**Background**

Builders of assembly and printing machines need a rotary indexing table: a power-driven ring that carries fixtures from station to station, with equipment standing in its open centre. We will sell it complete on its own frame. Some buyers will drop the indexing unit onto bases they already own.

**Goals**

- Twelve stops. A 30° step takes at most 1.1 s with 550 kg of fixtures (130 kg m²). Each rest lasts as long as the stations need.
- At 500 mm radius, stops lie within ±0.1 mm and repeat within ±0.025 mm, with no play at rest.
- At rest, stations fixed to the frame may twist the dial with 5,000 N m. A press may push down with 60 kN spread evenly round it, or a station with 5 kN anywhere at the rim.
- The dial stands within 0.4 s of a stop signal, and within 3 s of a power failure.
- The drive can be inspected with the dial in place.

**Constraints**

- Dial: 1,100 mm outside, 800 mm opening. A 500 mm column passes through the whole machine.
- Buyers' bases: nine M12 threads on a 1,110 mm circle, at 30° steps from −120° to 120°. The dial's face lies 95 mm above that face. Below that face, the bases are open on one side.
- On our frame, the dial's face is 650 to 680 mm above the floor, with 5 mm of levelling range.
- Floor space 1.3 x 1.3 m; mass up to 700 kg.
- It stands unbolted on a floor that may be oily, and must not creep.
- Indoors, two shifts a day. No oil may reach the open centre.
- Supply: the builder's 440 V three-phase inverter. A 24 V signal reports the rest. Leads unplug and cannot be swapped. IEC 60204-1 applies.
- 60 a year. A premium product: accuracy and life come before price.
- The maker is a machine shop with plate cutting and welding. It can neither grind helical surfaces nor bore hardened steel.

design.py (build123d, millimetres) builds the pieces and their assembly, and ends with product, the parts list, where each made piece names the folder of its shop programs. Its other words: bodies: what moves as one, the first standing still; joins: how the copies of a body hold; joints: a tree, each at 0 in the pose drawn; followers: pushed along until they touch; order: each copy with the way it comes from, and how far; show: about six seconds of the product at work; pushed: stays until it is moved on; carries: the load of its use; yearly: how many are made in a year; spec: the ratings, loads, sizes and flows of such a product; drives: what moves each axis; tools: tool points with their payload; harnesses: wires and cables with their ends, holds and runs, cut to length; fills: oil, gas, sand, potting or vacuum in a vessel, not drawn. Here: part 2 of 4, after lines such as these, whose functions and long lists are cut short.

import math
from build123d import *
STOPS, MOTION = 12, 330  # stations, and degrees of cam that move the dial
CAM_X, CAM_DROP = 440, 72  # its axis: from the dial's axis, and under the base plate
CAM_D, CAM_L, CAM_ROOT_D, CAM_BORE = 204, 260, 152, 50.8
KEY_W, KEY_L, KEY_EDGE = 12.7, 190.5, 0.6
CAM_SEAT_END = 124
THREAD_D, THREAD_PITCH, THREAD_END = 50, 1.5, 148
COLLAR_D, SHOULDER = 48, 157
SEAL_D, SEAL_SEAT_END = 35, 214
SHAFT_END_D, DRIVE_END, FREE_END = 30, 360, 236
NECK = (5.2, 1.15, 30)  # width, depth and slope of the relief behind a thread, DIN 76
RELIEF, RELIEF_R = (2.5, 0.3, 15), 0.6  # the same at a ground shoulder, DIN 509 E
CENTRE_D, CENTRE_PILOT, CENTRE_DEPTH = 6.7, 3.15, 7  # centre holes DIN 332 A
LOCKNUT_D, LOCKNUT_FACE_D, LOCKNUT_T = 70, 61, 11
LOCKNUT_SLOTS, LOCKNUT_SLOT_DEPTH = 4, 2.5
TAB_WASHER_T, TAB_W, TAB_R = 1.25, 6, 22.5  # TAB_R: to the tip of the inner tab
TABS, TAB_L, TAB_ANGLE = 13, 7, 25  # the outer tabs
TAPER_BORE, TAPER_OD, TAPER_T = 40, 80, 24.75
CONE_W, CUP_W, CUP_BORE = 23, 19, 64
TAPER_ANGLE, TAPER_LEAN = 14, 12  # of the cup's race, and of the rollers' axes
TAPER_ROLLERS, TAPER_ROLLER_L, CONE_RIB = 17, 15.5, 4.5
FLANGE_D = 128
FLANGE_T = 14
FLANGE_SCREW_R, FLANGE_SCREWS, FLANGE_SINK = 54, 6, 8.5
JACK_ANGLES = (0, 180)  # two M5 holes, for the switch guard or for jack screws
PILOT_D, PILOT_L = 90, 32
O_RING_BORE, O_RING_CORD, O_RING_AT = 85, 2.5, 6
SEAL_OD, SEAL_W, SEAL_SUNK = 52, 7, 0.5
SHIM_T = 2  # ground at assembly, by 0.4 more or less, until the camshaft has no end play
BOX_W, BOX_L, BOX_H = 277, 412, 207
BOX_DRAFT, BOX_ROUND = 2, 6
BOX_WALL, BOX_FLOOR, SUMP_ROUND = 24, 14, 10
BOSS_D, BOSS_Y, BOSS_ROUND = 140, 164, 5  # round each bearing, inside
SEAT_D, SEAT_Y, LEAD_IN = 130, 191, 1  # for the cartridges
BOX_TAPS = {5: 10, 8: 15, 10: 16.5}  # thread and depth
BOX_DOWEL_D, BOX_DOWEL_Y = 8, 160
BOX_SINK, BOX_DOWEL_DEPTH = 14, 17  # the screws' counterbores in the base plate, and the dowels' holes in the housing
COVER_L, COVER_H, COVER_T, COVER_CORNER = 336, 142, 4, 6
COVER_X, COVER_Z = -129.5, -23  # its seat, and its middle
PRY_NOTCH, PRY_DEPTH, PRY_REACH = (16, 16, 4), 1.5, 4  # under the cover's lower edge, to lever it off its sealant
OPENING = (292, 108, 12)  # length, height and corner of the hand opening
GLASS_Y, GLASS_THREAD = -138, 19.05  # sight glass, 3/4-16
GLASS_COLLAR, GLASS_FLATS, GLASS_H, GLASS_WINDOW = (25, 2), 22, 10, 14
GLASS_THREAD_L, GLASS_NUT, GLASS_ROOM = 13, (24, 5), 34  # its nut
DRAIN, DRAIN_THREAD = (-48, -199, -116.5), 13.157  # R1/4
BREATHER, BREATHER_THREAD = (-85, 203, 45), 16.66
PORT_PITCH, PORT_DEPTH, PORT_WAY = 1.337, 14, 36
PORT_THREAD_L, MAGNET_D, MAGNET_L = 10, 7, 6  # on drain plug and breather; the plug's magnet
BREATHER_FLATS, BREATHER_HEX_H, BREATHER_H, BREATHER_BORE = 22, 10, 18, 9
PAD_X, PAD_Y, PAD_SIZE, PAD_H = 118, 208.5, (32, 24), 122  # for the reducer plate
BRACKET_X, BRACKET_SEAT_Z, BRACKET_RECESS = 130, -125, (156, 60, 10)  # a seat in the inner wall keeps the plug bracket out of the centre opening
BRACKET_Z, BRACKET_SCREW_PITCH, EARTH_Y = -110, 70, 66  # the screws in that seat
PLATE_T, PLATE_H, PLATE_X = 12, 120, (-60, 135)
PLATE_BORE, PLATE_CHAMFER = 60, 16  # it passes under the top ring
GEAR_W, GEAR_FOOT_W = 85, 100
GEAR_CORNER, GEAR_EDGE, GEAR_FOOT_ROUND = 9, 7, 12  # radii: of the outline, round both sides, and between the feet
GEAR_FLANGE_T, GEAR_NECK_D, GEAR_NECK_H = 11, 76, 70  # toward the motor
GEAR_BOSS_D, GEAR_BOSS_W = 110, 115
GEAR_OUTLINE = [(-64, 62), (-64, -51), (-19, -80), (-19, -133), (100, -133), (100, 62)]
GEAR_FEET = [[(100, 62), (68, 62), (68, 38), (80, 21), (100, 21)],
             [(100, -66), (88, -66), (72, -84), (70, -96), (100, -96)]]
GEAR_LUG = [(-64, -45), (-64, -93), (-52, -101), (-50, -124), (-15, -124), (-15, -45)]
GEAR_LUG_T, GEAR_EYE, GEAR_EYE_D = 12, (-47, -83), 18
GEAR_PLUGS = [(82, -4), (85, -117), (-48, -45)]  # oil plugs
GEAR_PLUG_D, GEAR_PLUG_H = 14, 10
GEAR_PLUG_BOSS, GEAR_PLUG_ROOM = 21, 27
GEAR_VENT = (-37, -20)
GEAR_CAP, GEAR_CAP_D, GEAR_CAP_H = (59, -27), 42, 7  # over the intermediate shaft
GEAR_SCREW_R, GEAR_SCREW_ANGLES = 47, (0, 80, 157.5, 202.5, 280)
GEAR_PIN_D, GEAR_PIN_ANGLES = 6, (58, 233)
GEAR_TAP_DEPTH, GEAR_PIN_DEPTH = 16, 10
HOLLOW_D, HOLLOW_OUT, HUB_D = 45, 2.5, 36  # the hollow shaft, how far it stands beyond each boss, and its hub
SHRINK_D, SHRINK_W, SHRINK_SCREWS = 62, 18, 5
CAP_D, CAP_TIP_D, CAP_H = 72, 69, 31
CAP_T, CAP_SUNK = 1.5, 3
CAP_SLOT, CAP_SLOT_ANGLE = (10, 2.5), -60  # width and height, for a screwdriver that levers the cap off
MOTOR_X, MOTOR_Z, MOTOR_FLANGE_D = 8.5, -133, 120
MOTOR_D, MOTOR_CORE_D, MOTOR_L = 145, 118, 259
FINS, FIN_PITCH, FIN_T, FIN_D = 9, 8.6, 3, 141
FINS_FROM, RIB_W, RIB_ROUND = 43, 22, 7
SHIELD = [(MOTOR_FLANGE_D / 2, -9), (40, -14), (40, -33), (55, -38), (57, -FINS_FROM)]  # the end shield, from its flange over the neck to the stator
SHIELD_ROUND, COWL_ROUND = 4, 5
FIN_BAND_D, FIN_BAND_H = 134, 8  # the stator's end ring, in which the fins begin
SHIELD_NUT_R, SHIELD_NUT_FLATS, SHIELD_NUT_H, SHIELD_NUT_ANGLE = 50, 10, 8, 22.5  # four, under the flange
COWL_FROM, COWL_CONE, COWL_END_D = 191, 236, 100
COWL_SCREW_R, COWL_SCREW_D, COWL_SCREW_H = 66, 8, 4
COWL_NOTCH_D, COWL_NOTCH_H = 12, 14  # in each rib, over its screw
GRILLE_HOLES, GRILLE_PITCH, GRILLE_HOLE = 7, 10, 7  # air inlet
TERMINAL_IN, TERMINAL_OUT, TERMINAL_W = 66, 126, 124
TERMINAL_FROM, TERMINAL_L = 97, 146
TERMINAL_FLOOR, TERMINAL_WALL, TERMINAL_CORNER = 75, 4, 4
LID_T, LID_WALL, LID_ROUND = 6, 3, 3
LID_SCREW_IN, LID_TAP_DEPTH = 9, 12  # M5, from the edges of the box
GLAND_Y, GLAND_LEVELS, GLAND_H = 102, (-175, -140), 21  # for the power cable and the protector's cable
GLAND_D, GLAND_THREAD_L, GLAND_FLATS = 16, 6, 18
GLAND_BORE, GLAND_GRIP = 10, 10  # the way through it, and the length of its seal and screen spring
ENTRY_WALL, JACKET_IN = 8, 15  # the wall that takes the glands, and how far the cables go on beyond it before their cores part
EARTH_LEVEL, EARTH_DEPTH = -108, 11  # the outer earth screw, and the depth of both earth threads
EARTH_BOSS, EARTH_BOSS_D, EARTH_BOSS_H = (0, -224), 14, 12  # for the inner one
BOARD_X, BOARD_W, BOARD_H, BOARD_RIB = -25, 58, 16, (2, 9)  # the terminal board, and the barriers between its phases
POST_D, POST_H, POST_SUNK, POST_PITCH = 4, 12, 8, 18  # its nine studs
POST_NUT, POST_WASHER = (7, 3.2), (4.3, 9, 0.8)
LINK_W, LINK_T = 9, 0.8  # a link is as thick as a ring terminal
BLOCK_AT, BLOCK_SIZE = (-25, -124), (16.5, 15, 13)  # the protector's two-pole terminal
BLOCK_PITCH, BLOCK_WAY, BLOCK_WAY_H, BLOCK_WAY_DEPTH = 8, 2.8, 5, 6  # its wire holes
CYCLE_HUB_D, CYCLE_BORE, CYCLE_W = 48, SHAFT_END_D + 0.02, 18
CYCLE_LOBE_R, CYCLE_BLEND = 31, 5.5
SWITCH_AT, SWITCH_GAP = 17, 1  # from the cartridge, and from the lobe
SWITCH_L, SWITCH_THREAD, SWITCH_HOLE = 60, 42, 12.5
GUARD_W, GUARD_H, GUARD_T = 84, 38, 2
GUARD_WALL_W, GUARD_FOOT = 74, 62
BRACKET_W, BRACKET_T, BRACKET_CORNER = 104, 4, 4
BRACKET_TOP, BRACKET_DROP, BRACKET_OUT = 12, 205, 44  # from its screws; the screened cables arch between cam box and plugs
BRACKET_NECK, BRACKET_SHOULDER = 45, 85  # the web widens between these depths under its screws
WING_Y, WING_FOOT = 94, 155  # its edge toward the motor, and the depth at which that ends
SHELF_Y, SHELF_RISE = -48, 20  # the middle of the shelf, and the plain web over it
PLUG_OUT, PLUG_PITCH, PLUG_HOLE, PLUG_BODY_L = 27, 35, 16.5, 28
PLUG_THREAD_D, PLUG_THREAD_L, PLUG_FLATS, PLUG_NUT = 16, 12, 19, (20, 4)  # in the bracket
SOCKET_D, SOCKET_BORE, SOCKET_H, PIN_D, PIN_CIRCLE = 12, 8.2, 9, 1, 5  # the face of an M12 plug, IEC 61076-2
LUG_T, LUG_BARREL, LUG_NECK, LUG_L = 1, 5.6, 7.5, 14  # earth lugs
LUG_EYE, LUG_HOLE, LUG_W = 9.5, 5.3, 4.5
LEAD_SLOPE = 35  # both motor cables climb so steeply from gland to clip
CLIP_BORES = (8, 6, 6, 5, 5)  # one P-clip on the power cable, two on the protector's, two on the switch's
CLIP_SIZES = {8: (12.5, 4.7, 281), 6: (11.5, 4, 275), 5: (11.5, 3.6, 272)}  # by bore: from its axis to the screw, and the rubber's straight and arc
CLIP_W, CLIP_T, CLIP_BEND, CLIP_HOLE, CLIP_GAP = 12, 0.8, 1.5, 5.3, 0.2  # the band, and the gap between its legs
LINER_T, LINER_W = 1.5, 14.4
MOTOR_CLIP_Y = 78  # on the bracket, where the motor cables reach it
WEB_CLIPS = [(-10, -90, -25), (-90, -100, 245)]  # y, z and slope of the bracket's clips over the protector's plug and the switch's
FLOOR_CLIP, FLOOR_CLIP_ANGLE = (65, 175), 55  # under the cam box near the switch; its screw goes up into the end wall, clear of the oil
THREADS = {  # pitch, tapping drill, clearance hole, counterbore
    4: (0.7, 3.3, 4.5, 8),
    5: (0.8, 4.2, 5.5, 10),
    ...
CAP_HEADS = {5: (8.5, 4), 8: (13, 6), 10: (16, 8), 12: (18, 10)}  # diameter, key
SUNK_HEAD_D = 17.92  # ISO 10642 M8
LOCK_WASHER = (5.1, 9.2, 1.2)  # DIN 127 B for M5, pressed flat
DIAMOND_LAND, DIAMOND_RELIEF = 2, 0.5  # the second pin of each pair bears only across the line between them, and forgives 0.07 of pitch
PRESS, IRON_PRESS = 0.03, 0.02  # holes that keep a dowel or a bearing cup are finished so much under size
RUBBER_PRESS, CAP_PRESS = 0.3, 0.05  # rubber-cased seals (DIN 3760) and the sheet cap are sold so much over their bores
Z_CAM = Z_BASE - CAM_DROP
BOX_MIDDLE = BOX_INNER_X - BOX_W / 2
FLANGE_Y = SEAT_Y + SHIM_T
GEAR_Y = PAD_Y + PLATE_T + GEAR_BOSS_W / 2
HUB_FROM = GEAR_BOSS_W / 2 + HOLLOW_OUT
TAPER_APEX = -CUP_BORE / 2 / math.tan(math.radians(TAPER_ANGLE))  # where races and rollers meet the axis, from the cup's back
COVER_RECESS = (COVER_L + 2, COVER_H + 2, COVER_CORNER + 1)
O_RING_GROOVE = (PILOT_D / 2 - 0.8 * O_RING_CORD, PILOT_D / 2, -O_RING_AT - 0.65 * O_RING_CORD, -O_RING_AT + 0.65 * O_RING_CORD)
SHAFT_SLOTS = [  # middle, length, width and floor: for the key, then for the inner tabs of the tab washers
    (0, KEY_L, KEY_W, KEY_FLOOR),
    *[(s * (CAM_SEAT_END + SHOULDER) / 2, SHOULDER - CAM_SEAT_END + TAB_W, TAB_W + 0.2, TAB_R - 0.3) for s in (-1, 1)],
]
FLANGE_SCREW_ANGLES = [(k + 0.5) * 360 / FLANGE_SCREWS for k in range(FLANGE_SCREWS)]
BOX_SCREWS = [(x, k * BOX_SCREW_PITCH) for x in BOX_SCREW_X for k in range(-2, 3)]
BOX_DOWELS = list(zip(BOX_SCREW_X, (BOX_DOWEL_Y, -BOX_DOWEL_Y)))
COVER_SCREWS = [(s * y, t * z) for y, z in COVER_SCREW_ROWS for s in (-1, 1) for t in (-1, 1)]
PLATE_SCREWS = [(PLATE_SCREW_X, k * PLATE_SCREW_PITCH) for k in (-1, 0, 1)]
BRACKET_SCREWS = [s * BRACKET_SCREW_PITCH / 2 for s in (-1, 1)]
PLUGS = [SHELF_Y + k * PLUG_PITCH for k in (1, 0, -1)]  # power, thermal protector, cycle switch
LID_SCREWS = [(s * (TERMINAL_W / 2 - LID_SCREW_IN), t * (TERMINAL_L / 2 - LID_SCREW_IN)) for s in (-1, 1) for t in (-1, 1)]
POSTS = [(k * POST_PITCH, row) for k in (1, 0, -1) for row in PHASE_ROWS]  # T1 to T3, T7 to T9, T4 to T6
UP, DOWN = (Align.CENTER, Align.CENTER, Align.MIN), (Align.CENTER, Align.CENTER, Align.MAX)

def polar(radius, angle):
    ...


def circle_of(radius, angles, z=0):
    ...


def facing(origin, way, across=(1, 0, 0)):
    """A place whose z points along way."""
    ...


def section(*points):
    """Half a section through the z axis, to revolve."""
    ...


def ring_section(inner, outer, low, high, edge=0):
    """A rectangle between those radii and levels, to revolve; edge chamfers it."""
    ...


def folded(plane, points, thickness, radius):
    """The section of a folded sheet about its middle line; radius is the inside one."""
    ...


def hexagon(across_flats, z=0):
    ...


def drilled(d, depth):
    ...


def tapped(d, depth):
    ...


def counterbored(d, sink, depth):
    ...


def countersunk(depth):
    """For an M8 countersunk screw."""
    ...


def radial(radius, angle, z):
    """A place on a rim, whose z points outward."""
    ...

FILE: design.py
def shaft_steps(end):
    """From the middle of the cam to one end: diameter, where it ends, and its lead-in along and across."""
    return [(CAM_BORE - 0.02, CAM_SEAT_END, 1, (CAM_BORE - 0.02 - THREAD_D) / 2),
            (THREAD_D, THREAD_END, 1, 1),
            (COLLAR_D, SHOULDER, 0.3, 0.3),
            (TAPER_BORE + 0.015, SHOULDER + TAPER_T - 1, 1.5, 0.5),  # k6
            (SEAL_D, SEAL_SEAT_END, 4, 1.5),
            (SHAFT_END_D - 0.01, end, 1, 1)]  # h6


def shaft_line(steps):
    """The outline of those steps, from the middle outward."""
    points, z = [], 0
    for d, to, along, across in steps:
        points += [(d / 2, z), (d / 2, to - along), (round(d / 2 - across, 4), to)]
        z = to
    return list(dict.fromkeys(points))


def shaft_reliefs(way):
    """Mouth, foot of the slope and corner at the shoulder, of the relief behind the thread and of those of the ground seats."""
    steps, reliefs = shaft_steps(FREE_END), []
    for k, (width, depth, slope) in ((1, NECK), (3, RELIEF), (4, RELIEF), (5, RELIEF)):
        r, shoulder, run = round(steps[k][0]) / 2, steps[k - 1][1], 1 / math.tan(math.radians(slope))
        reliefs.append([(r + 0.5, way * (shoulder + width + 0.5 * run)), (r - depth, way * (shoulder + width - depth * run)), (r - depth, way * shoulder)])
    return reliefs


def make_camshaft():
    """Both ends are 30 h6; the threads are M50 x 1.5, for KM10 nuts."""
    drive, free = (shaft_line(shaft_steps(end))[1:] + [(0, end)] for end in (DRIVE_END, FREE_END))
    with BuildPart() as shaft:
        revolve(section(*[(r, -z) for r, z in drive[::-1]], *free), Axis.Z)
        for way, end in ((-1, DRIVE_END), (1, FREE_END)):
            for mouth, foot, corner in shaft_reliefs(way):
                with BuildSketch(Plane.XZ) as relief:
                    with BuildLine():
                        Polyline(mouth, foot, corner, (mouth[0], corner[1]), close=True)
                    make_face()
                    fillet(relief.vertices().sort_by_distance((*corner, 0))[0], RELIEF_R)
                revolve(axis=Axis.Z, mode=Mode.SUBTRACT)
            with Locations(facing((0, 0, way * end), (0, 0, way))):
                drilled(CENTRE_PILOT, CENTRE_DEPTH)
                Cone(0, CENTRE_D / 2, CENTRE_D / 2 / math.tan(math.radians(30)), align=DOWN, mode=Mode.SUBTRACT)
        for middle, length, width, floor in SHAFT_SLOTS:
            with BuildSketch(Plane.YZ.offset(floor)):
                with Locations((0, middle)):
                    SlotOverall(length, width, rotation=90)
            extrude(amount=KEY_W, mode=Mode.SUBTRACT)
    return shaft.part


def make_cam_key():
    with BuildPart() as key:
        with BuildSketch(Plane.YZ):
            SlotOverall(KEY_L, KEY_W, rotation=90)
        extrude(amount=KEY_W)
        chamfer(key.faces().filter_by(Axis.X).edges(), KEY_EDGE)
    return key.part


def make_tab_washer():
    """z = 0 bears on the cam. The inner tab lies in the shaft's slot, and one outer tab is bent into a slot of the nut."""
    rim, middle, slot = LOCKNUT_FACE_D / 2, TAB_WASHER_T / 2, LOCKNUT_D / 2 - LOCKNUT_SLOT_DEPTH + TAB_WASHER_T
    run, rise = polar(TAB_L, TAB_ANGLE)
    free = folded(Plane.XZ, [(rim - 2, middle), (rim, middle), (rim + run, middle + rise)], TAB_WASHER_T, 0.5)
    bent = folded(Plane.XZ, [(rim - 2, middle), (slot, middle), (slot, middle + TAB_L - 2)], TAB_WASHER_T, 0.5)
    with BuildPart() as washer:
        with BuildSketch():
            Circle(rim - 1)
            Circle(THREAD_D / 2 + 0.1, mode=Mode.SUBTRACT)
            with Locations((TAB_R, 0)):
                Rectangle(4, TAB_W, align=(Align.MIN, Align.CENTER))
        extrude(amount=TAB_WASHER_T)
        for k in range(TABS):
            extrude((free if k else bent).rotate(Axis.Z, 360 * k / TABS), TAB_W / 2 - 0.2, both=True)
    return washer.part


def make_locknut():
    bore, face, rim = THREAD_D / 2, LOCKNUT_FACE_D / 2, LOCKNUT_D / 2
    with BuildPart() as nut:
        revolve(section((bore, 0), (face, 0), (rim, (rim - face) * math.tan(math.radians(30))), (rim, LOCKNUT_T), (bore, LOCKNUT_T)), Axis.Z)
        with PolarLocations(rim, LOCKNUT_SLOTS):
            Box(2 * LOCKNUT_SLOT_DEPTH, TAB_W, LOCKNUT_T, align=UP, mode=Mode.SUBTRACT)
    return nut.part


def make_bearing_cup():
    """Its back lies on z = 0."""
    bore, slope = CUP_BORE / 2 + 0.04, math.tan(math.radians(TAPER_ANGLE))
    with BuildPart() as cup:
        Cylinder(TAPER_OD / 2, CUP_W, align=UP)
        fillet(cup.edges().filter_by(GeomType.CIRCLE).sort_by(Axis.Z)[0], 1.5)
        Cone(bore, bore + CUP_W * slope, CUP_W, align=UP, mode=Mode.SUBTRACT)
    return cup.part


def make_bearing_cone():
    """Inner ring, rollers and cage; its back lies on z = TAPER_T."""
    lean, half = math.radians(TAPER_LEAN), math.radians(TAPER_ANGLE - TAPER_LEAN)
    bore, front, high = TAPER_BORE / 2, TAPER_T - CONE_W, TAPER_T - CONE_RIB
    low = high - TAPER_ROLLER_L
    reach = ((low + high) / 2 - TAPER_APEX) / math.cos(lean)
    r_low, r_high = ((z - TAPER_APEX) * math.tan(lean - half) + 0.05 for z in (low, high))
    cage = [((z - TAPER_APEX) * math.tan(lean) + out, z) for z, out in ((low - 1.5, 1), (low - 1.5, 2), (high + 1.5, 2), (high + 1.5, 1))]
    with BuildPart() as cone:
        revolve(section(*cage), Axis.Z)
        with Locations(*[Rot(0, 0, 360 * k / TAPER_ROLLERS) * Pos(0, 0, TAPER_APEX) * Rot(0, TAPER_LEAN, 0) for k in range(TAPER_ROLLERS)]):
            with Locations((0, 0, reach)):
                Cone(*[(reach + end * TAPER_ROLLER_L / 2) * math.tan(half) for end in (-1, 1)], TAPER_ROLLER_L)
        revolve(section((bore, front), (r_low + 1, front), (r_low + 1, low), (r_low, low),
                        (r_high, high), (r_high + 3.5, high), (r_high + 3.5, TAPER_T), (bore, TAPER_T)), Axis.Z)
        fillet(cone.edges().filter_by(GeomType.CIRCLE).group_by(Axis.Z)[-1].sort_by(SortBy.RADIUS)[0], 1.5)
    return cone.part


def make_shaft_seal():
    """The air side lies on z = 0."""
    r, room, w = SEAL_D / 2, (SEAL_OD + RUBBER_PRESS - SEAL_D) / 2, SEAL_W
    case = [(0.93, 0), (1, 0.1), (1, 0.9), (0.93, 1), (0.76, 1), (0.72, 0.95), (0.72, 0.28)]
    lips = [(0.3, 0.28), (0.25, 0.42), (0.36, 0.6), (0.36, 0.88), (0.3, 0.95), (0.23, 0.95), (0, 0.72), (0.2, 0.28), (0.2, 0.18), (0, 0.1), (0, 0.04), (0.22, 0)]
    with BuildPart() as seal:
        revolve(section(*[(r + a * room, b * w) for a, b in case], *[(r + a * w, b * w) for a, b in lips]), Axis.Z)
    return seal.part


def make_o_ring():
    with BuildPart() as ring:
        Torus((O_RING_BORE + O_RING_CORD) / 2, O_RING_CORD / 2)
    return ring.part


def cartridge_lines():
    """Half a section in four runs, each from its end face inward: pilot, cup seat, flange and seal seat."""
    pilot, rim, seat, shoulder, way = PILOT_D / 2 - 0.01, FLANGE_D / 2, (TAPER_OD - PRESS) / 2, TAPER_OD / 2 - 5, SEAL_OD / 2 - 3
    cup_back, seal_floor = SHOULDER + TAPER_T - FLANGE_Y, FLANGE_T - SEAL_W - SEAL_SUNK
    return ([(pilot - 1, -PILOT_L), (pilot, 2 - PILOT_L), (pilot, 0), (rim - 0.5, 0), (rim, 0.5)],
            [(seat + 0.5, -PILOT_L), (seat, 1.5 - PILOT_L), (seat, cup_back), (shoulder, cup_back), (shoulder, cup_back + 4), (way, cup_back + 4), (way, seal_floor)],
            [(rim - 1, FLANGE_T), (rim, FLANGE_T - 1)],
            [(SEAL_OD / 2 + 0.35, FLANGE_T), (SEAL_OD / 2, FLANGE_T - 1), (SEAL_OD / 2, seal_floor), (way, seal_floor)])


def make_cartridge():
    """The flange bears on z = 0. Pilot 90 g6, seat 80 N7 for the cup of a 32208, seat 52 H8 for the seal."""
    pilot, cup_seat, flange, seal_seat = cartridge_lines()
    with BuildPart() as cartridge:
        revolve(section(*pilot, *flange[::-1], *seal_seat[:-1], *cup_seat[::-1]), Axis.Z)
        revolve(ring_section(*O_RING_GROOVE), Axis.Z, mode=Mode.SUBTRACT)
        with Locations(*circle_of(FLANGE_SCREW_R, FLANGE_SCREW_ANGLES, FLANGE_T)):
            counterbored(8, FLANGE_SINK, FLANGE_T)
        with Locations(*circle_of(FLANGE_SCREW_R, JACK_ANGLES, FLANGE_T)):
            drilled(5, FLANGE_T)  # M5, through
    return cartridge.part


def make_shim():
    with BuildPart() as shim:
        revolve(ring_section(PILOT_D / 2 + 0.25, FLANGE_D / 2, 0, SHIM_T), Axis.Z)
        with Locations(*circle_of(FLANGE_SCREW_R, FLANGE_SCREW_ANGLES, SHIM_T)):
            drilled(THREADS[8][2], SHIM_T)
    return shim.part


# ---- Cam box
BOX_SEATS = [facing((0, side * SEAT_Y, 0), (0, side, 0)) for side in (-1, 1)]
COVER_SEAT = facing((COVER_X, 0, COVER_Z), (-1, 0, 0), (0, -1, 0))
PRY_SEAT = COVER_SEAT * Pos(0, PRY_REACH - (COVER_H + PRY_NOTCH[1]) / 2, -PRY_DEPTH)
BRACKET_SEAT = facing((BRACKET_X, 0, BRACKET_SEAT_Z), (1, 0, 0), (0, 1, 0))
BOX_EARTHS = [facing((BRACKET_X, side * EARTH_Y, BRACKET_Z), (1, 0, 0), (0, 0, -1)) for side in (-1, 1)]  # for the motor's bond, and for the plant's
FLOOR_CLIP_SEAT = facing((*FLOOR_CLIP, CAM_DROP - BOX_H), (0, 0, -1), (*polar(1, FLOOR_CLIP_ANGLE), 0))
FLOOR_CLIP_SCREW = FLOOR_CLIP_SEAT * Pos(CLIP_SIZES[CLIP_BORES[-1]][0], 0)
BOX_PORTS = [  # place, thread, drill and spot face
    (facing(DRAIN, (0, -1, 0)), DRAIN_THREAD, 11.8, DRAIN_THREAD),
    (facing(BREATHER, (0, 1, 0)), BREATHER_THREAD, 15.25, 28),
]


def box_outside(stock=0):
    """The outside of the cam box as cast, about the middle of the cam, with so much stock on its top."""
    top, grow = Plane.XY.offset(CAM_DROP + stock), 2 * stock * math.tan(math.radians(BOX_DRAFT))
    with BuildPart() as box:
        with BuildSketch(top):
            with Locations((BOX_MIDDLE, 0)):
                Rectangle(BOX_W + grow, BOX_L + grow)
        extrude(amount=-BOX_H - stock, taper=BOX_DRAFT)
        fillet(box.edges().filter_by_position(Axis.Z, -BOX_H, CAM_DROP - 1), BOX_ROUND)
        with BuildSketch(top):  # the pad of the reducer plate
            with Locations((PAD_X, 7 - PAD_Y)):
                Rectangle(*[v + grow / BOX_DRAFT for v in PAD_SIZE])
        extrude(amount=-PAD_H - stock, taper=1)
        fillet(box.edges(Select.NEW).filter_by_position(Axis.Z, -BOX_H, CAM_DROP - 1), 2)
    return box.part


def box_sump(stock=0):
    """The room inside, round the two bearing bosses."""
    top, grow = Plane.XY.offset(CAM_DROP + stock), 2 * stock * math.tan(math.radians(BOX_DRAFT))
    with BuildPart() as sump:
        with BuildSketch(top):
            with Locations((BOX_MIDDLE, 0)):
                Rectangle(BOX_W - 2 * BOX_WALL + grow, BOX_L - 2 * BOX_WALL + grow)
        extrude(amount=BOX_FLOOR - BOX_H - stock, taper=BOX_DRAFT)
        fillet(sump.edges().filter_by_position(Axis.Z, -BOX_H, CAM_DROP - 1), SUMP_ROUND)
        for side in (-1, 1):
            with BuildSketch(Plane.XZ.offset(side * BOSS_Y)):
                with Locations((0, BOSS_D / 2)):
                    SlotCenterToCenter(BOSS_D, BOSS_D, rotation=90)
            extrude(amount=side * BOX_WALL, taper=-30, mode=Mode.SUBTRACT)
            fillet(sump.edges(Select.NEW).filter_by_position(Axis.Z, -BOX_H, CAM_DROP - 1), BOSS_ROUND)
    return sump.part

def make_cam_housing():
    """About the middle of the cam, as it hangs. Both bores are 90 H7, in line."""
    with BuildPart() as housing:
        add(box_outside())
        add(box_sump(), mode=Mode.SUBTRACT)
        split(bisect_by=Plane.XZ.offset(PAD_Y), keep=Keep.BOTTOM)  # the pad is faced
        Cylinder(PILOT_D / 2, 2 * BOX_L, rotation=(90, 0, 0), mode=Mode.SUBTRACT)
        for seat in BOX_SEATS:
            with Locations(seat):
                Cylinder(SEAT_D / 2, BOX_WALL, align=UP, mode=Mode.SUBTRACT)
                Cone(PILOT_D / 2, PILOT_D / 2 + LEAD_IN, LEAD_IN, align=DOWN, mode=Mode.SUBTRACT)  # for the O-ring
                with Locations(*circle_of(FLANGE_SCREW_R, FLANGE_SCREW_ANGLES)):
                    tapped(8, BOX_TAPS[8])
        for seat, recess in ((COVER_SEAT, COVER_RECESS), (PRY_SEAT, PRY_NOTCH), (BRACKET_SEAT, BRACKET_RECESS)):
            with BuildSketch(Plane(seat)):
                RectangleRounded(*recess)
            extrude(amount=BOX_WALL, mode=Mode.SUBTRACT)
        with BuildSketch(Plane(COVER_SEAT)):  # hand opening, with room for the nut of the sight glass
            RectangleRounded(*OPENING)
            with Locations((-GLASS_Y, 0)):
                Circle(GLASS_ROOM / 2)
        extrude(amount=-BOX_WALL, mode=Mode.SUBTRACT)
        for d, places in box_tapped_holes():
            with Locations(*places):
                tapped(d, BOX_TAPS[d])
        with Locations(FLOOR_CLIP_SCREW):
            tapped(5, BOX_TAPS[5])
        with Locations(*[(x, y, CAM_DROP) for x, y in BOX_DOWELS]):
            drilled(BOX_DOWEL_D - IRON_PRESS, BOX_DOWEL_DEPTH)
        for place, d, core, spot in BOX_PORTS:
            with Locations(place):
                Cylinder(spot / 2, BOX_WALL, align=UP, mode=Mode.SUBTRACT)
                drilled(d, PORT_DEPTH)
                drilled(core, PORT_WAY)
    return housing.part


def box_tapped_holes():
    """For the base plate, the reducer plate, the cover, and the plug bracket with the earth screws."""
    return [(10, [Pos(x, y, CAM_DROP) for x, y in BOX_SCREWS]),
            (10, [facing((x, -PAD_Y, z), (0, -1, 0)) for x, z in PLATE_SCREWS]),
            (5, [COVER_SEAT * Pos(u, v) for u, v in COVER_SCREWS]),
            (5, [facing((BRACKET_X, y, BRACKET_Z), (1, 0, 0), (0, 1, 0)) for y in BRACKET_SCREWS] + BOX_EARTHS)]


def make_access_cover():
    with BuildPart() as cover:
        with BuildSketch():
            RectangleRounded(COVER_L, COVER_H, COVER_CORNER)
            with Locations(*COVER_SCREWS):
                Circle(THREADS[5][2] / 2, mode=Mode.SUBTRACT)
            with Locations((-GLASS_Y, 0)):
                Circle(GLASS_THREAD / 2 + 0.2, mode=Mode.SUBTRACT)
        extrude(amount=COVER_T)
    return cover.part


def make_sight_glass():
    collar, rim = GLASS_COLLAR
    with BuildPart() as glass:
        Cylinder(collar / 2, rim, align=UP)
        extrude(hexagon(GLASS_FLATS, rim), GLASS_H - 2 * rim)
        Cylinder(GLASS_FLATS / 2 - 0.5, GLASS_H, align=UP)
        Cylinder(GLASS_THREAD / 2, GLASS_THREAD_L, align=DOWN)
        drilled(GLASS_WINDOW, GLASS_THREAD_L)
        with Locations((0, 0, GLASS_H)):  # the window
            drilled(GLASS_WINDOW, rim)
    return glass.part


def make_drain_plug():
    with BuildPart() as plug:
        Cylinder(DRAIN_THREAD / 2, PORT_THREAD_L, align=DOWN)
        chamfer(plug.edges().filter_by(GeomType.CIRCLE), 0.8)
        Cylinder(MAGNET_D / 2, PORT_THREAD_L + MAGNET_L, align=DOWN)
        extrude(hexagon(7), -5, mode=Mode.SUBTRACT)
    return plug.part


def make_breather():
    with BuildPart() as breather:
        Cylinder(BREATHER_THREAD / 2, PORT_THREAD_L, align=DOWN)
        extrude(hexagon(BREATHER_FLATS), BREATHER_HEX_H)
        Cone(BREATHER_FLATS / 2 - 1, BREATHER_FLATS / 2 - 4, BREATHER_H, align=UP)  # sintered filter
        drilled(BREATHER_BORE, PORT_THREAD_L)
    return breather.part


def make_grease_nipple():
    """A cone head DIN 71412 A, M6."""
    with BuildPart() as nipple:
        revolve(section((1.25, -5.5), (2.4, -5.5), (3, -4.9), (3, 3), (2.45, 4.4), (2.45, 5.8), (3.25, 6.8), (3.25, 7.9), (1.6, 10.5), (0, 10.5), (0, 3), (1.25, 3)), Axis.Z)
        extrude(hexagon(7), 3)
    return nipple.part


# ---- Drive
def make_reducer_plate():
    """z = 0 bears on the housing, and the reducer stands on the other face."""
    with BuildPart() as plate:
        with BuildSketch() as outline:
            with Locations((sum(PLATE_X) / 2, 0)):
                Rectangle(PLATE_X[1] - PLATE_X[0], PLATE_H)
            chamfer(outline.vertices().group_by(Axis.X)[-1], PLATE_CHAMFER)
            fillet(outline.vertices(), 3)
            Circle(PLATE_BORE / 2, mode=Mode.SUBTRACT)
            with Locations(*PLATE_SCREWS):
                Circle(THREADS[10][2] / 2, mode=Mode.SUBTRACT)
        extrude(amount=PLATE_T)
        with Locations(*[place * Rot(180, 0, 0) for place in circle_of(GEAR_SCREW_R, GEAR_SCREW_ANGLES)]):
            countersunk(PLATE_T)
    return plate.part


def make_gear_case():
    """A helical-bevel reducer about its output axis, y, with the motor flange below."""
    side, boss = GEAR_W / 2, GEAR_BOSS_W / 2
    with BuildPart() as case:
        with BuildSketch(Plane.XZ) as outline:
            Polygon(*GEAR_OUTLINE[::-1], align=None)
            fillet(outline.vertices(), GEAR_CORNER)
        extrude(amount=side, both=True)
        fillet(case.faces().filter_by(Axis.Y).edges(), GEAR_EDGE)
        with BuildSketch():  # rounded toward the feet
            with Locations((GEAR_OUTLINE[-1][0], 0)):
                RectangleRounded(-2 * MOTOR_Z, GEAR_W, GEAR_FOOT_ROUND, align=(Align.MAX, Align.CENTER))
        extrude(amount=MOTOR_Z, both=True, mode=Mode.INTERSECT)
        with BuildSketch(Plane.XZ):  # caps of the intermediate shaft
            with Locations(GEAR_CAP):
                Circle(GEAR_CAP_D / 2)
        extrude(amount=side + GEAR_CAP_H, both=True)
        for foot in GEAR_FEET:
            with BuildSketch(Plane.XZ) as pad:
                Polygon(*foot, align=None)
                fillet(pad.vertices(), 2)
            extrude(amount=GEAR_FOOT_W / 2, both=True)
        with BuildSketch(Plane.XZ):  # output bosses, cut back round the intermediate shaft and an oil plug
            Circle(GEAR_BOSS_D / 2)
            for at, d in ((GEAR_CAP, GEAR_CAP_D + 1), (GEAR_PLUGS[-1], GEAR_PLUG_ROOM)):
                with Locations(at):
                    Circle(d / 2, mode=Mode.SUBTRACT)
        extrude(amount=boss, both=True)
        with BuildSketch(Plane.XZ) as lug:  # lifting eye and web
            Polygon(*GEAR_LUG, align=None)
            fillet(lug.vertices().group_by(Axis.X)[0].sort_by(Axis.Y)[0], 10)
            with Locations(GEAR_EYE):
                Circle(GEAR_EYE_D / 2, mode=Mode.SUBTRACT)
        extrude(amount=GEAR_LUG_T / 2, both=True)
        with Locations((MOTOR_X, 0, MOTOR_Z)):  # flange and pinion housing
            Cylinder(MOTOR_FLANGE_D / 2, GEAR_FLANGE_T, align=UP)
            Cylinder(GEAR_NECK_D / 2, GEAR_NECK_H, align=UP)
            with Locations((0, 0, GEAR_FLANGE_T)):
                Cone(MOTOR_FLANGE_D / 2, MOTOR_FLANGE_D / 4, GEAR_FLANGE_T, align=UP)
        with Locations(*[facing((x, -side, z), (0, -1, 0)) for x, z in GEAR_PLUGS]):  # oil plugs on their bosses
            with Locations((0, 0, GEAR_PLUG_H - 3)):
                Cylinder(GEAR_PLUG_BOSS / 2, GEAR_FOOT_ROUND, align=DOWN)
            Cylinder(GEAR_PLUG_D / 2, GEAR_PLUG_H, align=UP)
            add(extrude(hexagon(5, GEAR_PLUG_H), -4, mode=Mode.PRIVATE), mode=Mode.SUBTRACT)
        with Locations((*GEAR_VENT, GEAR_OUTLINE[0][1])):  # breather
            add(extrude(hexagon(12), 4, mode=Mode.PRIVATE))
            Cylinder(4, 8, align=UP)
        for way in (-1, 1):
            with Locations(*[facing((x, way * boss, z), (0, way, 0)) for x, z in (polar(GEAR_SCREW_R, a) for a in GEAR_SCREW_ANGLES)]):
                drilled(8, GEAR_TAP_DEPTH)
        with Locations(facing((0, -boss, 0), (0, -1, 0))):
            drilled(CAP_D, CAP_SUNK)
            drilled(HOLLOW_D + 0.1, GEAR_BOSS_W)
            with Locations(*circle_of(GEAR_SCREW_R, GEAR_PIN_ANGLES)):
                drilled(GEAR_PIN_D, GEAR_PIN_DEPTH)
    return case.part


def terminal_side(z):
    """A place on the inner side of the terminal box, whose x points up."""
    return facing((TERMINAL_W / 2, GLAND_Y, z), (1, 0, 0), (0, 0, 1))


def terminal_floor(x, z, height=0):
    """A place over the floor of the terminal box, whose x points to the glands."""
    return facing((x, TERMINAL_FLOOR + height, z), (0, 1, 0))


LID_SEAT = facing((0, TERMINAL_OUT - LID_T, -TERMINAL_FROM - TERMINAL_L / 2), (0, 1, 0))
MOTOR_EARTHS = [terminal_side(EARTH_LEVEL), terminal_floor(*EARTH_BOSS, EARTH_BOSS_H)]  # outside and inside
MOTOR_TAPS = [  # place, thread, pitch and depth
    *[(terminal_side(z), GLAND_D, 1.5, ENTRY_WALL) for z in GLAND_LEVELS],
    *[(place, 5, THREADS[5][0], EARTH_DEPTH) for place in MOTOR_EARTHS],
    *[(LID_SEAT * Pos(u, v), 5, THREADS[5][0], LID_TAP_DEPTH) for u, v in LID_SCREWS],
]


def terminal_room():
    """The inside of the terminal box, round the bosses of the lid's screws."""
    with BuildSketch() as room:
        with Locations(((TERMINAL_WALL - ENTRY_WALL) / 2, 0)):
            Rectangle(TERMINAL_W - TERMINAL_WALL - ENTRY_WALL, TERMINAL_L - 2 * TERMINAL_WALL)
        with Locations(*LID_SCREWS):
            Rectangle(2 * LID_SCREW_IN, 2 * LID_SCREW_IN, mode=Mode.SUBTRACT)
        fillet(room.vertices(), TERMINAL_CORNER)
    return room.sketch


def make_motor():
    """It hangs from its flange on z = 0, with the terminal box toward +y, under the cam box.
    It is an inverter motor without a brake; its air inlet stands 44 over the frame and needs 36."""
    r, core, flange = MOTOR_D / 2, MOTOR_CORE_D / 2, MOTOR_FLANGE_D / 2
    with BuildPart() as motor:
        revolve(section((0, 0), (flange, 0), *SHIELD,
                        (core, -FINS_FROM), (core, -COWL_FROM),  # stator
                        (r, -COWL_FROM), (r, -COWL_CONE), (COWL_END_D / 2, -MOTOR_L), (0, -MOTOR_L)), Axis.Z)  # fan cowl
        fillet(motor.edges().filter_by(GeomType.CIRCLE).filter_by_position(Axis.Z, SHIELD[-2][1], SHIELD[1][1]), SHIELD_ROUND)
        fillet(motor.edges().filter_by(GeomType.CIRCLE).filter_by_position(Axis.Z, -MOTOR_L, -COWL_CONE), COWL_ROUND)
        with BuildSketch(Plane.XY.offset(-FINS_FROM)):
            with PolarLocations(0, 2, -90, 180):  # two banks of fins
                with GridLocations(0, FIN_PITCH, 1, FINS):
                    Rectangle(r, FIN_T, align=(Align.MIN, Align.CENTER))
            with PolarLocations(0, 2, 90, 180):  # pads for the terminal box and the rating plate
                Rectangle(r, (FINS - 1) * FIN_PITCH + FIN_T, align=(Align.MIN, Align.CENTER))
            Circle(FIN_D / 2, mode=Mode.INTERSECT)
        extrude(amount=FINS_FROM - COWL_FROM)
        with Locations((0, 0, -FINS_FROM)):
            Cylinder(FIN_BAND_D / 2, FIN_BAND_H, align=DOWN)
        with BuildSketch(Plane.XY.offset(SHIELD[0][1])):  # nuts of the flange's studs
            with PolarLocations(SHIELD_NUT_R, 4, SHIELD_NUT_ANGLE):
                RegularPolygon(SHIELD_NUT_FLATS / 2, 6, major_radius=False)
        extrude(amount=-SHIELD_NUT_H)
        with BuildSketch(Plane.XY.offset(-FINS_FROM)):  # ribs over the tie rods
            with PolarLocations(core, 4, 45):
                RectangleRounded(FIN_D - MOTOR_CORE_D, RIB_W, RIB_ROUND)
        extrude(amount=FINS_FROM - COWL_FROM)
        with BuildSketch(Plane(LID_SEAT)):  # terminal box
            RectangleRounded(TERMINAL_W, TERMINAL_L, TERMINAL_CORNER)
        extrude(amount=TERMINAL_IN + LID_T - TERMINAL_OUT)
        extrude(LID_SEAT * terminal_room(), TERMINAL_FLOOR + LID_T - TERMINAL_OUT, mode=Mode.SUBTRACT)
        with Locations(MOTOR_EARTHS[1]):
            Cylinder(EARTH_BOSS_D / 2, EARTH_BOSS_H, align=DOWN)
        with Locations((0, 0, -MOTOR_L)):  # air inlet of the fan cowl
            with GridLocations(GRILLE_PITCH, GRILLE_PITCH, GRILLE_HOLES, GRILLE_HOLES):
                Box(GRILLE_HOLE, GRILLE_HOLE, 2, align=UP, mode=Mode.SUBTRACT)
        with Locations(*circle_of(COWL_SCREW_R, range(45, 360, 90), -COWL_FROM)):  # screws of the fan cowl, in notches of the ribs
            Cylinder(COWL_NOTCH_D / 2, COWL_NOTCH_H - COWL_NOTCH_D / 2, align=UP, mode=Mode.SUBTRACT)
            with Locations((0, 0, COWL_NOTCH_H - COWL_NOTCH_D / 2)):
                Sphere(COWL_NOTCH_D / 2, mode=Mode.SUBTRACT)
            add(extrude(hexagon(COWL_SCREW_D), COWL_SCREW_H, mode=Mode.PRIVATE))
        for place, d, _, depth in MOTOR_TAPS:
            with Locations(place):
                drilled(d, depth)
    return motor.part


def make_terminal_lid():
    """Its rim bears on z = 0."""
    with BuildPart() as lid:
        with BuildSketch():
            RectangleRounded(TERMINAL_W, TERMINAL_L, TERMINAL_CORNER)
        extrude(amount=LID_T)
        fillet(lid.edges().group_by(Axis.Z)[-1], LID_ROUND)
        extrude(terminal_room(), LID_T - LID_WALL, mode=Mode.SUBTRACT)
        with Locations(*[(u, v, LID_T) for u, v in LID_SCREWS]):
            drilled(THREADS[5][2], LID_T)
    return lid.part


def make_terminal_board():
    """The nine-stud board of a 220/440 V motor, one row to a phase."""
    with BuildPart() as board:
        with BuildSketch():
            RectangleRounded(BOARD_W, BOARD_W, TERMINAL_CORNER)
        extrude(amount=BOARD_H)
        with Locations(*[(0, s * POST_PITCH / 2, BOARD_H) for s in (-1, 1)]):
            Box(BOARD_W, *BOARD_RIB, align=UP)
        with Locations(*[(u, v, BOARD_H) for u, v in POSTS]):
            drilled(POST_D, POST_SUNK)
    return board.part


def make_terminal_stud():
    """M4, moulded into the board; a ring terminal or a link lies on its collar, on z = 0."""
    flats, collar = POST_NUT
    with BuildPart() as stud:
        with Locations((0, 0, POST_H - collar)):
            Cylinder(POST_D / 2, POST_H + POST_SUNK, align=DOWN)
        chamfer(stud.edges().group_by(Axis.Z)[-1], 0.4)
        extrude(hexagon(flats), -collar)
    return stud.part


def make_terminal_link():
    with BuildPart() as link:
        with BuildSketch():
            SlotCenterToCenter(POST_PITCH, LINK_W)
            with GridLocations(POST_PITCH, 0, 2, 1):
                Circle(POST_WASHER[0] / 2, mode=Mode.SUBTRACT)
        extrude(amount=LINK_T)
    return link.part


def make_protector_terminal():
    """Two poles on z = 0; the cable's ferrules go in from +x."""
    length, _, height = BLOCK_SIZE
    with BuildPart() as block:
        Box(*BLOCK_SIZE, align=UP)
        fillet(block.edges().filter_by(Axis.Z), 1)
        with Locations(*[facing((length / 2, s * BLOCK_PITCH / 2, BLOCK_WAY_H), (1, 0, 0), (0, 1, 0)) for s in (-1, 1)]):
            drilled(BLOCK_WAY, BLOCK_WAY_DEPTH)
        with Locations((0, 0, height)):  # wells of the clamp screws
            with GridLocations(length / 2, BLOCK_PITCH, 2, 2):
                drilled(4.5, 3)
    return block.part


def make_hollow_shaft():
    """Bore 30 H7. z runs from the middle of the reducer toward the hub, drawn as the shrink disc closes it."""
    bore, end = SHAFT_END_D / 2, DRIVE_END - GEAR_Y
    with BuildPart() as shaft:
        revolve(section((bore, 1 - HUB_FROM), (bore + 1, -HUB_FROM), (HOLLOW_D / 2, -HUB_FROM), (HOLLOW_D / 2, HUB_FROM), (HUB_D / 2, HUB_FROM),
                        (HUB_D / 2, end), (bore - 0.02, end), (bore - 0.02, HUB_FROM + 2), (bore, HUB_FROM)), Axis.Z)
    return shaft.part


def make_shrink_disc():
    with BuildPart() as disc:
        revolve(ring_section(HUB_D / 2, SHRINK_D / 2, 0, SHRINK_W, 1), Axis.Z)
        with BuildSketch(Plane.XY.offset(SHRINK_W)):
            with PolarLocations((HUB_D + SHRINK_D) / 4, SHRINK_SCREWS, 30):
                RegularPolygon(4, 6, major_radius=False)
        extrude(amount=3.5)
    return disc.part


def make_shrink_disc_cap():
    rim, tip = (CAP_D + CAP_PRESS) / 2, CAP_TIP_D / 2
    with BuildPart() as cap:
        revolve(section((rim, -CAP_SUNK), (rim, 0), (tip, CAP_H), (0, CAP_H),
                        (0, CAP_H - CAP_T), (tip - CAP_T, CAP_H - CAP_T), (rim - CAP_T, 0), (rim - CAP_T, -CAP_SUNK)), Axis.Z)
        fillet(cap.edges().filter_by(GeomType.CIRCLE).group_by(Axis.Z)[-1], CAP_T)
        with Locations(radial(rim, CAP_SLOT_ANGLE, CAP_SLOT[1] / 2)):
            Box(*CAP_SLOT[::-1], 4 * CAP_T, mode=Mode.SUBTRACT)
    return cap.part


# ---- Cycle switch and leads
def make_cycle_cam():
    """The lobe, toward -x, covers the switch through the dwell."""
    dwell = 360 - MOTION
    with BuildPart() as cam:
        with BuildSketch() as outline:
            Circle(CYCLE_LOBE_R)
            Polygon((0, 0), polar(2 * CYCLE_LOBE_R, 180 - dwell / 2), polar(2 * CYCLE_LOBE_R, 180 + dwell / 2), align=None, mode=Mode.INTERSECT)
            Circle(CYCLE_HUB_D / 2)
            fillet(outline.vertices().group_by(Axis.X)[1], CYCLE_BLEND)
            Circle(CYCLE_BORE / 2, mode=Mode.SUBTRACT)
        extrude(amount=CYCLE_W / 2, both=True)
        with Locations(radial(CYCLE_HUB_D / 2, 0, 0)):
            drilled(6, CYCLE_HUB_D / 2)  # M6
    return cam.part


def guard_lines():
    """The middle lines of the switch guard: along x with its feet, and along y."""
    wall, roof, foot = (GUARD_W - GUARD_T) / 2, GUARD_H - GUARD_T / 2, GUARD_T / 2
    return ([(-GUARD_FOOT, foot), (-wall, foot), (-wall, roof), (wall, roof), (wall, foot), (GUARD_FOOT, foot)],
            [(-wall, 1), (-wall, roof), (wall, roof), (wall, 1)])


def make_switch_guard():
    """A folded box whose feet lie on z = 0; the wall toward +y holds the switch."""
    with BuildPart() as guard:
        for plane, line in zip((Plane.XZ, Plane.YZ), guard_lines()):
            extrude(folded(plane, line, GUARD_T, GUARD_T), GUARD_WALL_W / 2, both=True)
        with Locations(*circle_of(FLANGE_SCREW_R, JACK_ANGLES, GUARD_T)):
            drilled(THREADS[5][2], GUARD_T)
        with Locations(facing((0, GUARD_W / 2, SWITCH_AT), (0, 1, 0))):
            drilled(SWITCH_HOLE, GUARD_T)  # for an M12 sensor
    return guard.part


def make_proximity_switch():
    """Its face lies on z = 0 and looks to +z; its back is an M12 A plug, IEC 61076-2-101."""
    r, neck, cup, floor = SOCKET_D / 2, 5.3, SOCKET_BORE / 2, SOCKET_H - SWITCH_L
    with BuildPart() as barrel:
        revolve(section((0, 0), (r, 0), (r, -SWITCH_THREAD), (neck, -SWITCH_THREAD), (neck, floor + 1), (r, floor + 1),
                        (r, -SWITCH_L), (cup, -SWITCH_L), (cup, floor), (0, floor)), Axis.Z)
    return barrel.part


def bracket_line():
    """An angle whose shelf reaches under the cam box; the screws' heads bear on x = 0, at z = 0."""
    back, shelf = BRACKET_T / 2, BRACKET_T / 2 - BRACKET_DROP
    return [(back, BRACKET_TOP), (back, shelf), (BRACKET_OUT, shelf)]


def bracket_outline():
    """The corners of the bracket's web, as y and z: from the shelf round the wing for the motor cables, over the screws, and down the far side."""
    half = BRACKET_W / 2
    return [(SHELF_Y + half, SHELF_RISE - BRACKET_DROP), (WING_Y, -WING_FOOT), (WING_Y, -BRACKET_SHOULDER), (half, -BRACKET_NECK), (half, BRACKET_TOP),
            (-half, BRACKET_TOP), (-half, -BRACKET_NECK), (SHELF_Y - half, -BRACKET_SHOULDER)]


def clip_seat(y, z, slope):
    """A place on the bracket's web for a clip whose cable climbs toward -y at that slope; its screw lies under the cable, and half a turn more puts it over."""
    run, rise = polar(1, slope)
    return facing((BRACKET_T, y, z), (1, 0, 0), (0, -rise, -run))


LEAD_RISE = (GEAR_Y - GLAND_Y - MOTOR_CLIP_Y) * math.tan(math.radians(LEAD_SLOPE))
CLIP_SEATS = [*[clip_seat(MOTOR_CLIP_Y, MOTOR_Z + z + LEAD_RISE - BRACKET_Z, LEAD_SLOPE) for z in GLAND_LEVELS], *[clip_seat(*clip) for clip in WEB_CLIPS]]
CLIP_SCREWS = [seat * Pos(CLIP_SIZES[d][0], 0) for seat, d in zip(CLIP_SEATS, CLIP_BORES)]


def make_plug_bracket():
    with BuildPart() as bracket:
        extrude(folded(Plane.XZ, bracket_line(), BRACKET_T, BRACKET_T), BRACKET_DROP, both=True)
        with BuildSketch(Plane.YZ) as web:
            Polygon(*bracket_outline(), *[(SHELF_Y + s * BRACKET_W / 2, -BRACKET_DROP - SHELF_RISE) for s in (-1, 1)], align=None)
            fillet(web.vertices(), BRACKET_CORNER)
        extrude(amount=BRACKET_OUT, mode=Mode.INTERSECT)
        fillet(bracket.edges().filter_by(Axis.Z).group_by(Axis.X)[-1], BRACKET_CORNER)
        with Locations(*[facing((BRACKET_T, y, 0), (1, 0, 0), (0, 1, 0)) for y in BRACKET_SCREWS]):
            drilled(THREADS[5][2], BRACKET_T)
        with Locations(*[(PLUG_OUT, y, BRACKET_T - BRACKET_DROP) for y in PLUGS]):
            drilled(PLUG_HOLE, BRACKET_T)
        with Locations(*CLIP_SCREWS):
            drilled(5, BRACKET_T)  # M5, through
    return bracket.part


def clip_height(d):
    """From a clip's seat to the axis of its cable."""
    return d / 2 + LINER_T + CLIP_T


def make_clip_band(d):
    """The steel of a P-clip, closed: it lies on z = 0, the cable runs along y, and the screw stands toward +x."""
    reach = CLIP_SIZES[d][0]
    axis, upper, end, bend = clip_height(d), 1.5 * CLIP_T + CLIP_GAP, reach + CLIP_W / 2, CLIP_BEND + CLIP_T / 2
    loop = axis - CLIP_T / 2
    fall = math.degrees(math.asin((axis - upper - bend) / (loop + bend)))
    foot = polar(loop + bend, fall)[0]
    with BuildPart() as band:
        with BuildLine(Plane.XZ) as path:
            Line((end, CLIP_T / 2), (0, CLIP_T / 2))
            CenterArc((0, axis), loop, -90, -270 - fall)
            CenterArc((foot, upper + bend), bend, 180 - fall, 90 + fall)
            Line((foot, upper), (end, upper))
        with BuildSketch(Plane((end, 0, CLIP_T / 2), x_dir=(0, 1, 0), z_dir=(-1, 0, 0))):
            Rectangle(CLIP_W, CLIP_T)
        sweep(path=path.line)
        with Locations((reach, 0, axis)):
            drilled(CLIP_HOLE, axis)
        fillet(band.edges().filter_by(Axis.Z).group_by(Axis.X)[-1], 0.4 * CLIP_W)
    return band.part


def make_clip_liner(d):
    """Its rubber: a channel that grips the band's edges."""
    _, straight, arc = CLIP_SIZES[d]
    with BuildPart() as liner:
        with BuildSketch(Plane.YZ) as channel:
            with Locations((0, LINER_T / 2)):
                Rectangle(LINER_W, LINER_T + 2 * CLIP_T)
            with Locations((0, CLIP_T / 2)):
                Rectangle(CLIP_W + 0.1, CLIP_T + 0.1, mode=Mode.SUBTRACT)
            Rectangle(CLIP_W - 4, 2 * CLIP_T, mode=Mode.SUBTRACT)
        extrude(amount=straight)
        revolve(channel.sketch, Axis((0, 0, clip_height(d)), (0, 1, 0)), arc)
        split(bisect_by=Plane.XY)  # the screw presses its lips flat on the seat
    return liner.part


def make_panel_plug():
    """An M12 plug whose tail seals and grips the cable and takes its screen; the shoulder bears on z = 0."""
    r = PLUG_THREAD_D / 2
    with BuildPart() as plug:
        revolve(section((0, PLUG_THREAD_L), (r, PLUG_THREAD_L), (r, r - PLUG_BODY_L), (0.7 * r, -PLUG_BODY_L), (0, -PLUG_BODY_L)), Axis.Z)
        extrude(hexagon(PLUG_FLATS), -5)
        revolve(ring_section(SOCKET_BORE / 2, SOCKET_D / 2, PLUG_THREAD_L, PLUG_THREAD_L + SOCKET_H), Axis.Z)
        with PolarLocations(PIN_CIRCLE / 2, 4, 45):
            Cylinder(PIN_D / 2, PLUG_THREAD_L + SOCKET_H - 3, align=UP)
    return plug.part


def make_cable_gland(cable):
    """As tightened on a cable of that diameter."""
    r = GLAND_FLATS / 2 - 0.5
    with BuildPart() as gland:
        Cylinder(GLAND_D / 2, GLAND_THREAD_L, align=DOWN)
        revolve(section((0, 0), (r, 0), (r, GLAND_H - 6), (r - 3, GLAND_H), (0, GLAND_H)), Axis.Z)
        for z, height in ((0, 5.5), (6.5, 8)):  # body and cap nut
            extrude(hexagon(GLAND_FLATS, z), height)
        Hole(cable / 2)
        with Locations((0, 0, GLAND_H - GLAND_GRIP)):
            drilled(GLAND_BORE, GLAND_H)
    return gland.part


def make_earth_lug():
    """A ring terminal on z = 0; the wire leaves along x."""
    with BuildPart() as lug:
        with BuildSketch():
            Circle(LUG_EYE / 2)
            Rectangle(LUG_NECK + 1, LUG_W, align=(Align.MIN, Align.CENTER))
            Circle(LUG_HOLE / 2, mode=Mode.SUBTRACT)
        extrude(amount=LUG_T)
        with BuildSketch(Plane.YZ.offset(LUG_NECK)):
            with Locations((0, LUG_BARREL / 2 + 0.1)):
                Circle(LUG_BARREL / 2)
                Circle(LUG_BARREL / 2 - LUG_T, mode=Mode.SUBTRACT)
        extrude(amount=LUG_L - LUG_NECK)
    return lug.part

# ---- Fasteners
def shank(d, length):
    return [(d / 2, 0.6 - length), (d / 2 - 0.6, -length), (0, -length)]


def make_cap_screw(d, length):
    head, key = CAP_HEADS[d]
    with BuildPart() as screw:
        revolve(section((0, d), (head / 2 - d / 10, d), (head / 2, 0.9 * d), (head / 2, 0), (d / 2, 0), *shank(d, length)), Axis.Z)
        extrude(hexagon(key, d), -0.55 * d, mode=Mode.SUBTRACT)
    return screw.part


def make_sunk_screw(length):
    with BuildPart() as screw:
        revolve(section((0, 0), (SUNK_HEAD_D / 2, 0), (4, 4 - SUNK_HEAD_D / 2), *shank(8, length)), Axis.Z)
        extrude(hexagon(5), -3.5, mode=Mode.SUBTRACT)
    return screw.part


def make_button_screw(length):
    with BuildPart() as screw:
        with BuildSketch(Plane.XZ):
            with BuildLine():
                Polyline((4.75, 0.4), (4.75, 0), (2.5, 0), *shank(5, length), (0, 2.75), (1.9, 2.75))
                RadiusArc((1.9, 2.75), (4.75, 0.4), 5)
            make_face()
        revolve(axis=Axis.Z)
        extrude(hexagon(3, 2.75), -1.7, mode=Mode.SUBTRACT)
    return screw.part


def make_set_screw(d, length):
    with BuildPart() as screw:
        revolve(section((0, 0), (d / 2, 0), *shank(d, length)), Axis.Z)
        extrude(hexagon(d / 2), -d / 2, mode=Mode.SUBTRACT)
    return screw.part


def make_nut(d, across_flats, height):
    flat, corner = across_flats / 2, across_flats * 0.58
    with BuildPart() as nut:
        extrude(hexagon(across_flats), height)
        revolve(section((d / 2, 0), (flat, 0), (corner, 0.9), (corner, height - 0.9), (flat, height), (d / 2, height)), Axis.Z, mode=Mode.INTERSECT)
    return nut.part


def make_washer(bore, d, thickness):
    with BuildPart() as washer:
        revolve(ring_section(bore / 2, d / 2, 0, thickness), Axis.Z)
    return washer.part


def make_lock_washer():
    bore, d, thickness = LOCK_WASHER
    with BuildPart() as washer:
        add(make_washer(*LOCK_WASHER))
        with Locations(Location((d / 2, 0, thickness / 2), (30, 0, 0))):  # its slanting split
            Box(bore, 0.3, 4 * thickness, mode=Mode.SUBTRACT)
    return washer.part


def make_dowel(d, length, puller=0):
    """puller: the thread in its upper end, by which it is drawn out of a blind hole."""
    with BuildPart() as pin:
        Cylinder(d / 2, length, align=UP)
        chamfer(pin.edges().filter_by(GeomType.CIRCLE), d / 16)
        if puller:
            with Locations((0, 0, length)):
                tapped(puller, d)
    return pin.part


def make_diamond_pin(d, length, seat, puller):
    """A dowel that is relieved toward +x and -x, above the length that sits in its blind hole."""
    flat, land = d / 2 - DIAMOND_RELIEF, math.sqrt(d**2 - DIAMOND_LAND**2) / 2
    with BuildPart() as pin:
        add(make_dowel(d, length, puller))
        with BuildSketch(Plane.XY.offset(seat)):
            Circle(d)
            Rectangle(*[(land + DIAMOND_LAND / 2) * math.sqrt(2)] * 2, rotation=45, mode=Mode.SUBTRACT)
            with Locations((flat + d / 2, 0), (-flat - d / 2, 0)):
                Rectangle(d, d)
        extrude(amount=length, mode=Mode.SUBTRACT)
    return pin.part


# ---- Places in the machine
BOX = Pos(-CAM_X, 0, Z_CAM)
SHAFT = BOX * facing((0, 0, 0), (0, 1, 0), (0, 0, 1))
SHAFT_ENDS = [BOX * facing((0, 0, 0), (0, side, 0), (0, 0, 1)) for side in (-1, 1)]  # drive end, free end
FLANGES = [BOX * facing((0, side * FLANGE_Y, 0), (0, side, 0)) for side in (-1, 1)]
COVER = BOX * COVER_SEAT
PLATE = BOX * facing((0, -PAD_Y, 0), (0, -1, 0))
GEAR = BOX * Pos(0, -GEAR_Y, 0)
OUTPUT = GEAR * facing((0, 0, 0), (0, -1, 0))
MOTOR = GEAR * Pos(MOTOR_X, 0, MOTOR_Z)
GLANDS = [MOTOR * terminal_side(z) for z in GLAND_LEVELS]
LID, BOARD, BLOCK = MOTOR * LID_SEAT, MOTOR * terminal_floor(BOARD_X, GLAND_LEVELS[0]), MOTOR * terminal_floor(*BLOCK_AT)
POST_PLACES = [BOARD * Pos(u, v, BOARD_H + POST_NUT[1]) for u, v in POSTS]
BOND_ENDS, CORE_EARTH, PLANT_EARTH = [MOTOR * MOTOR_EARTHS[0], BOX * BOX_EARTHS[0]], MOTOR * MOTOR_EARTHS[1], BOX * BOX_EARTHS[1]
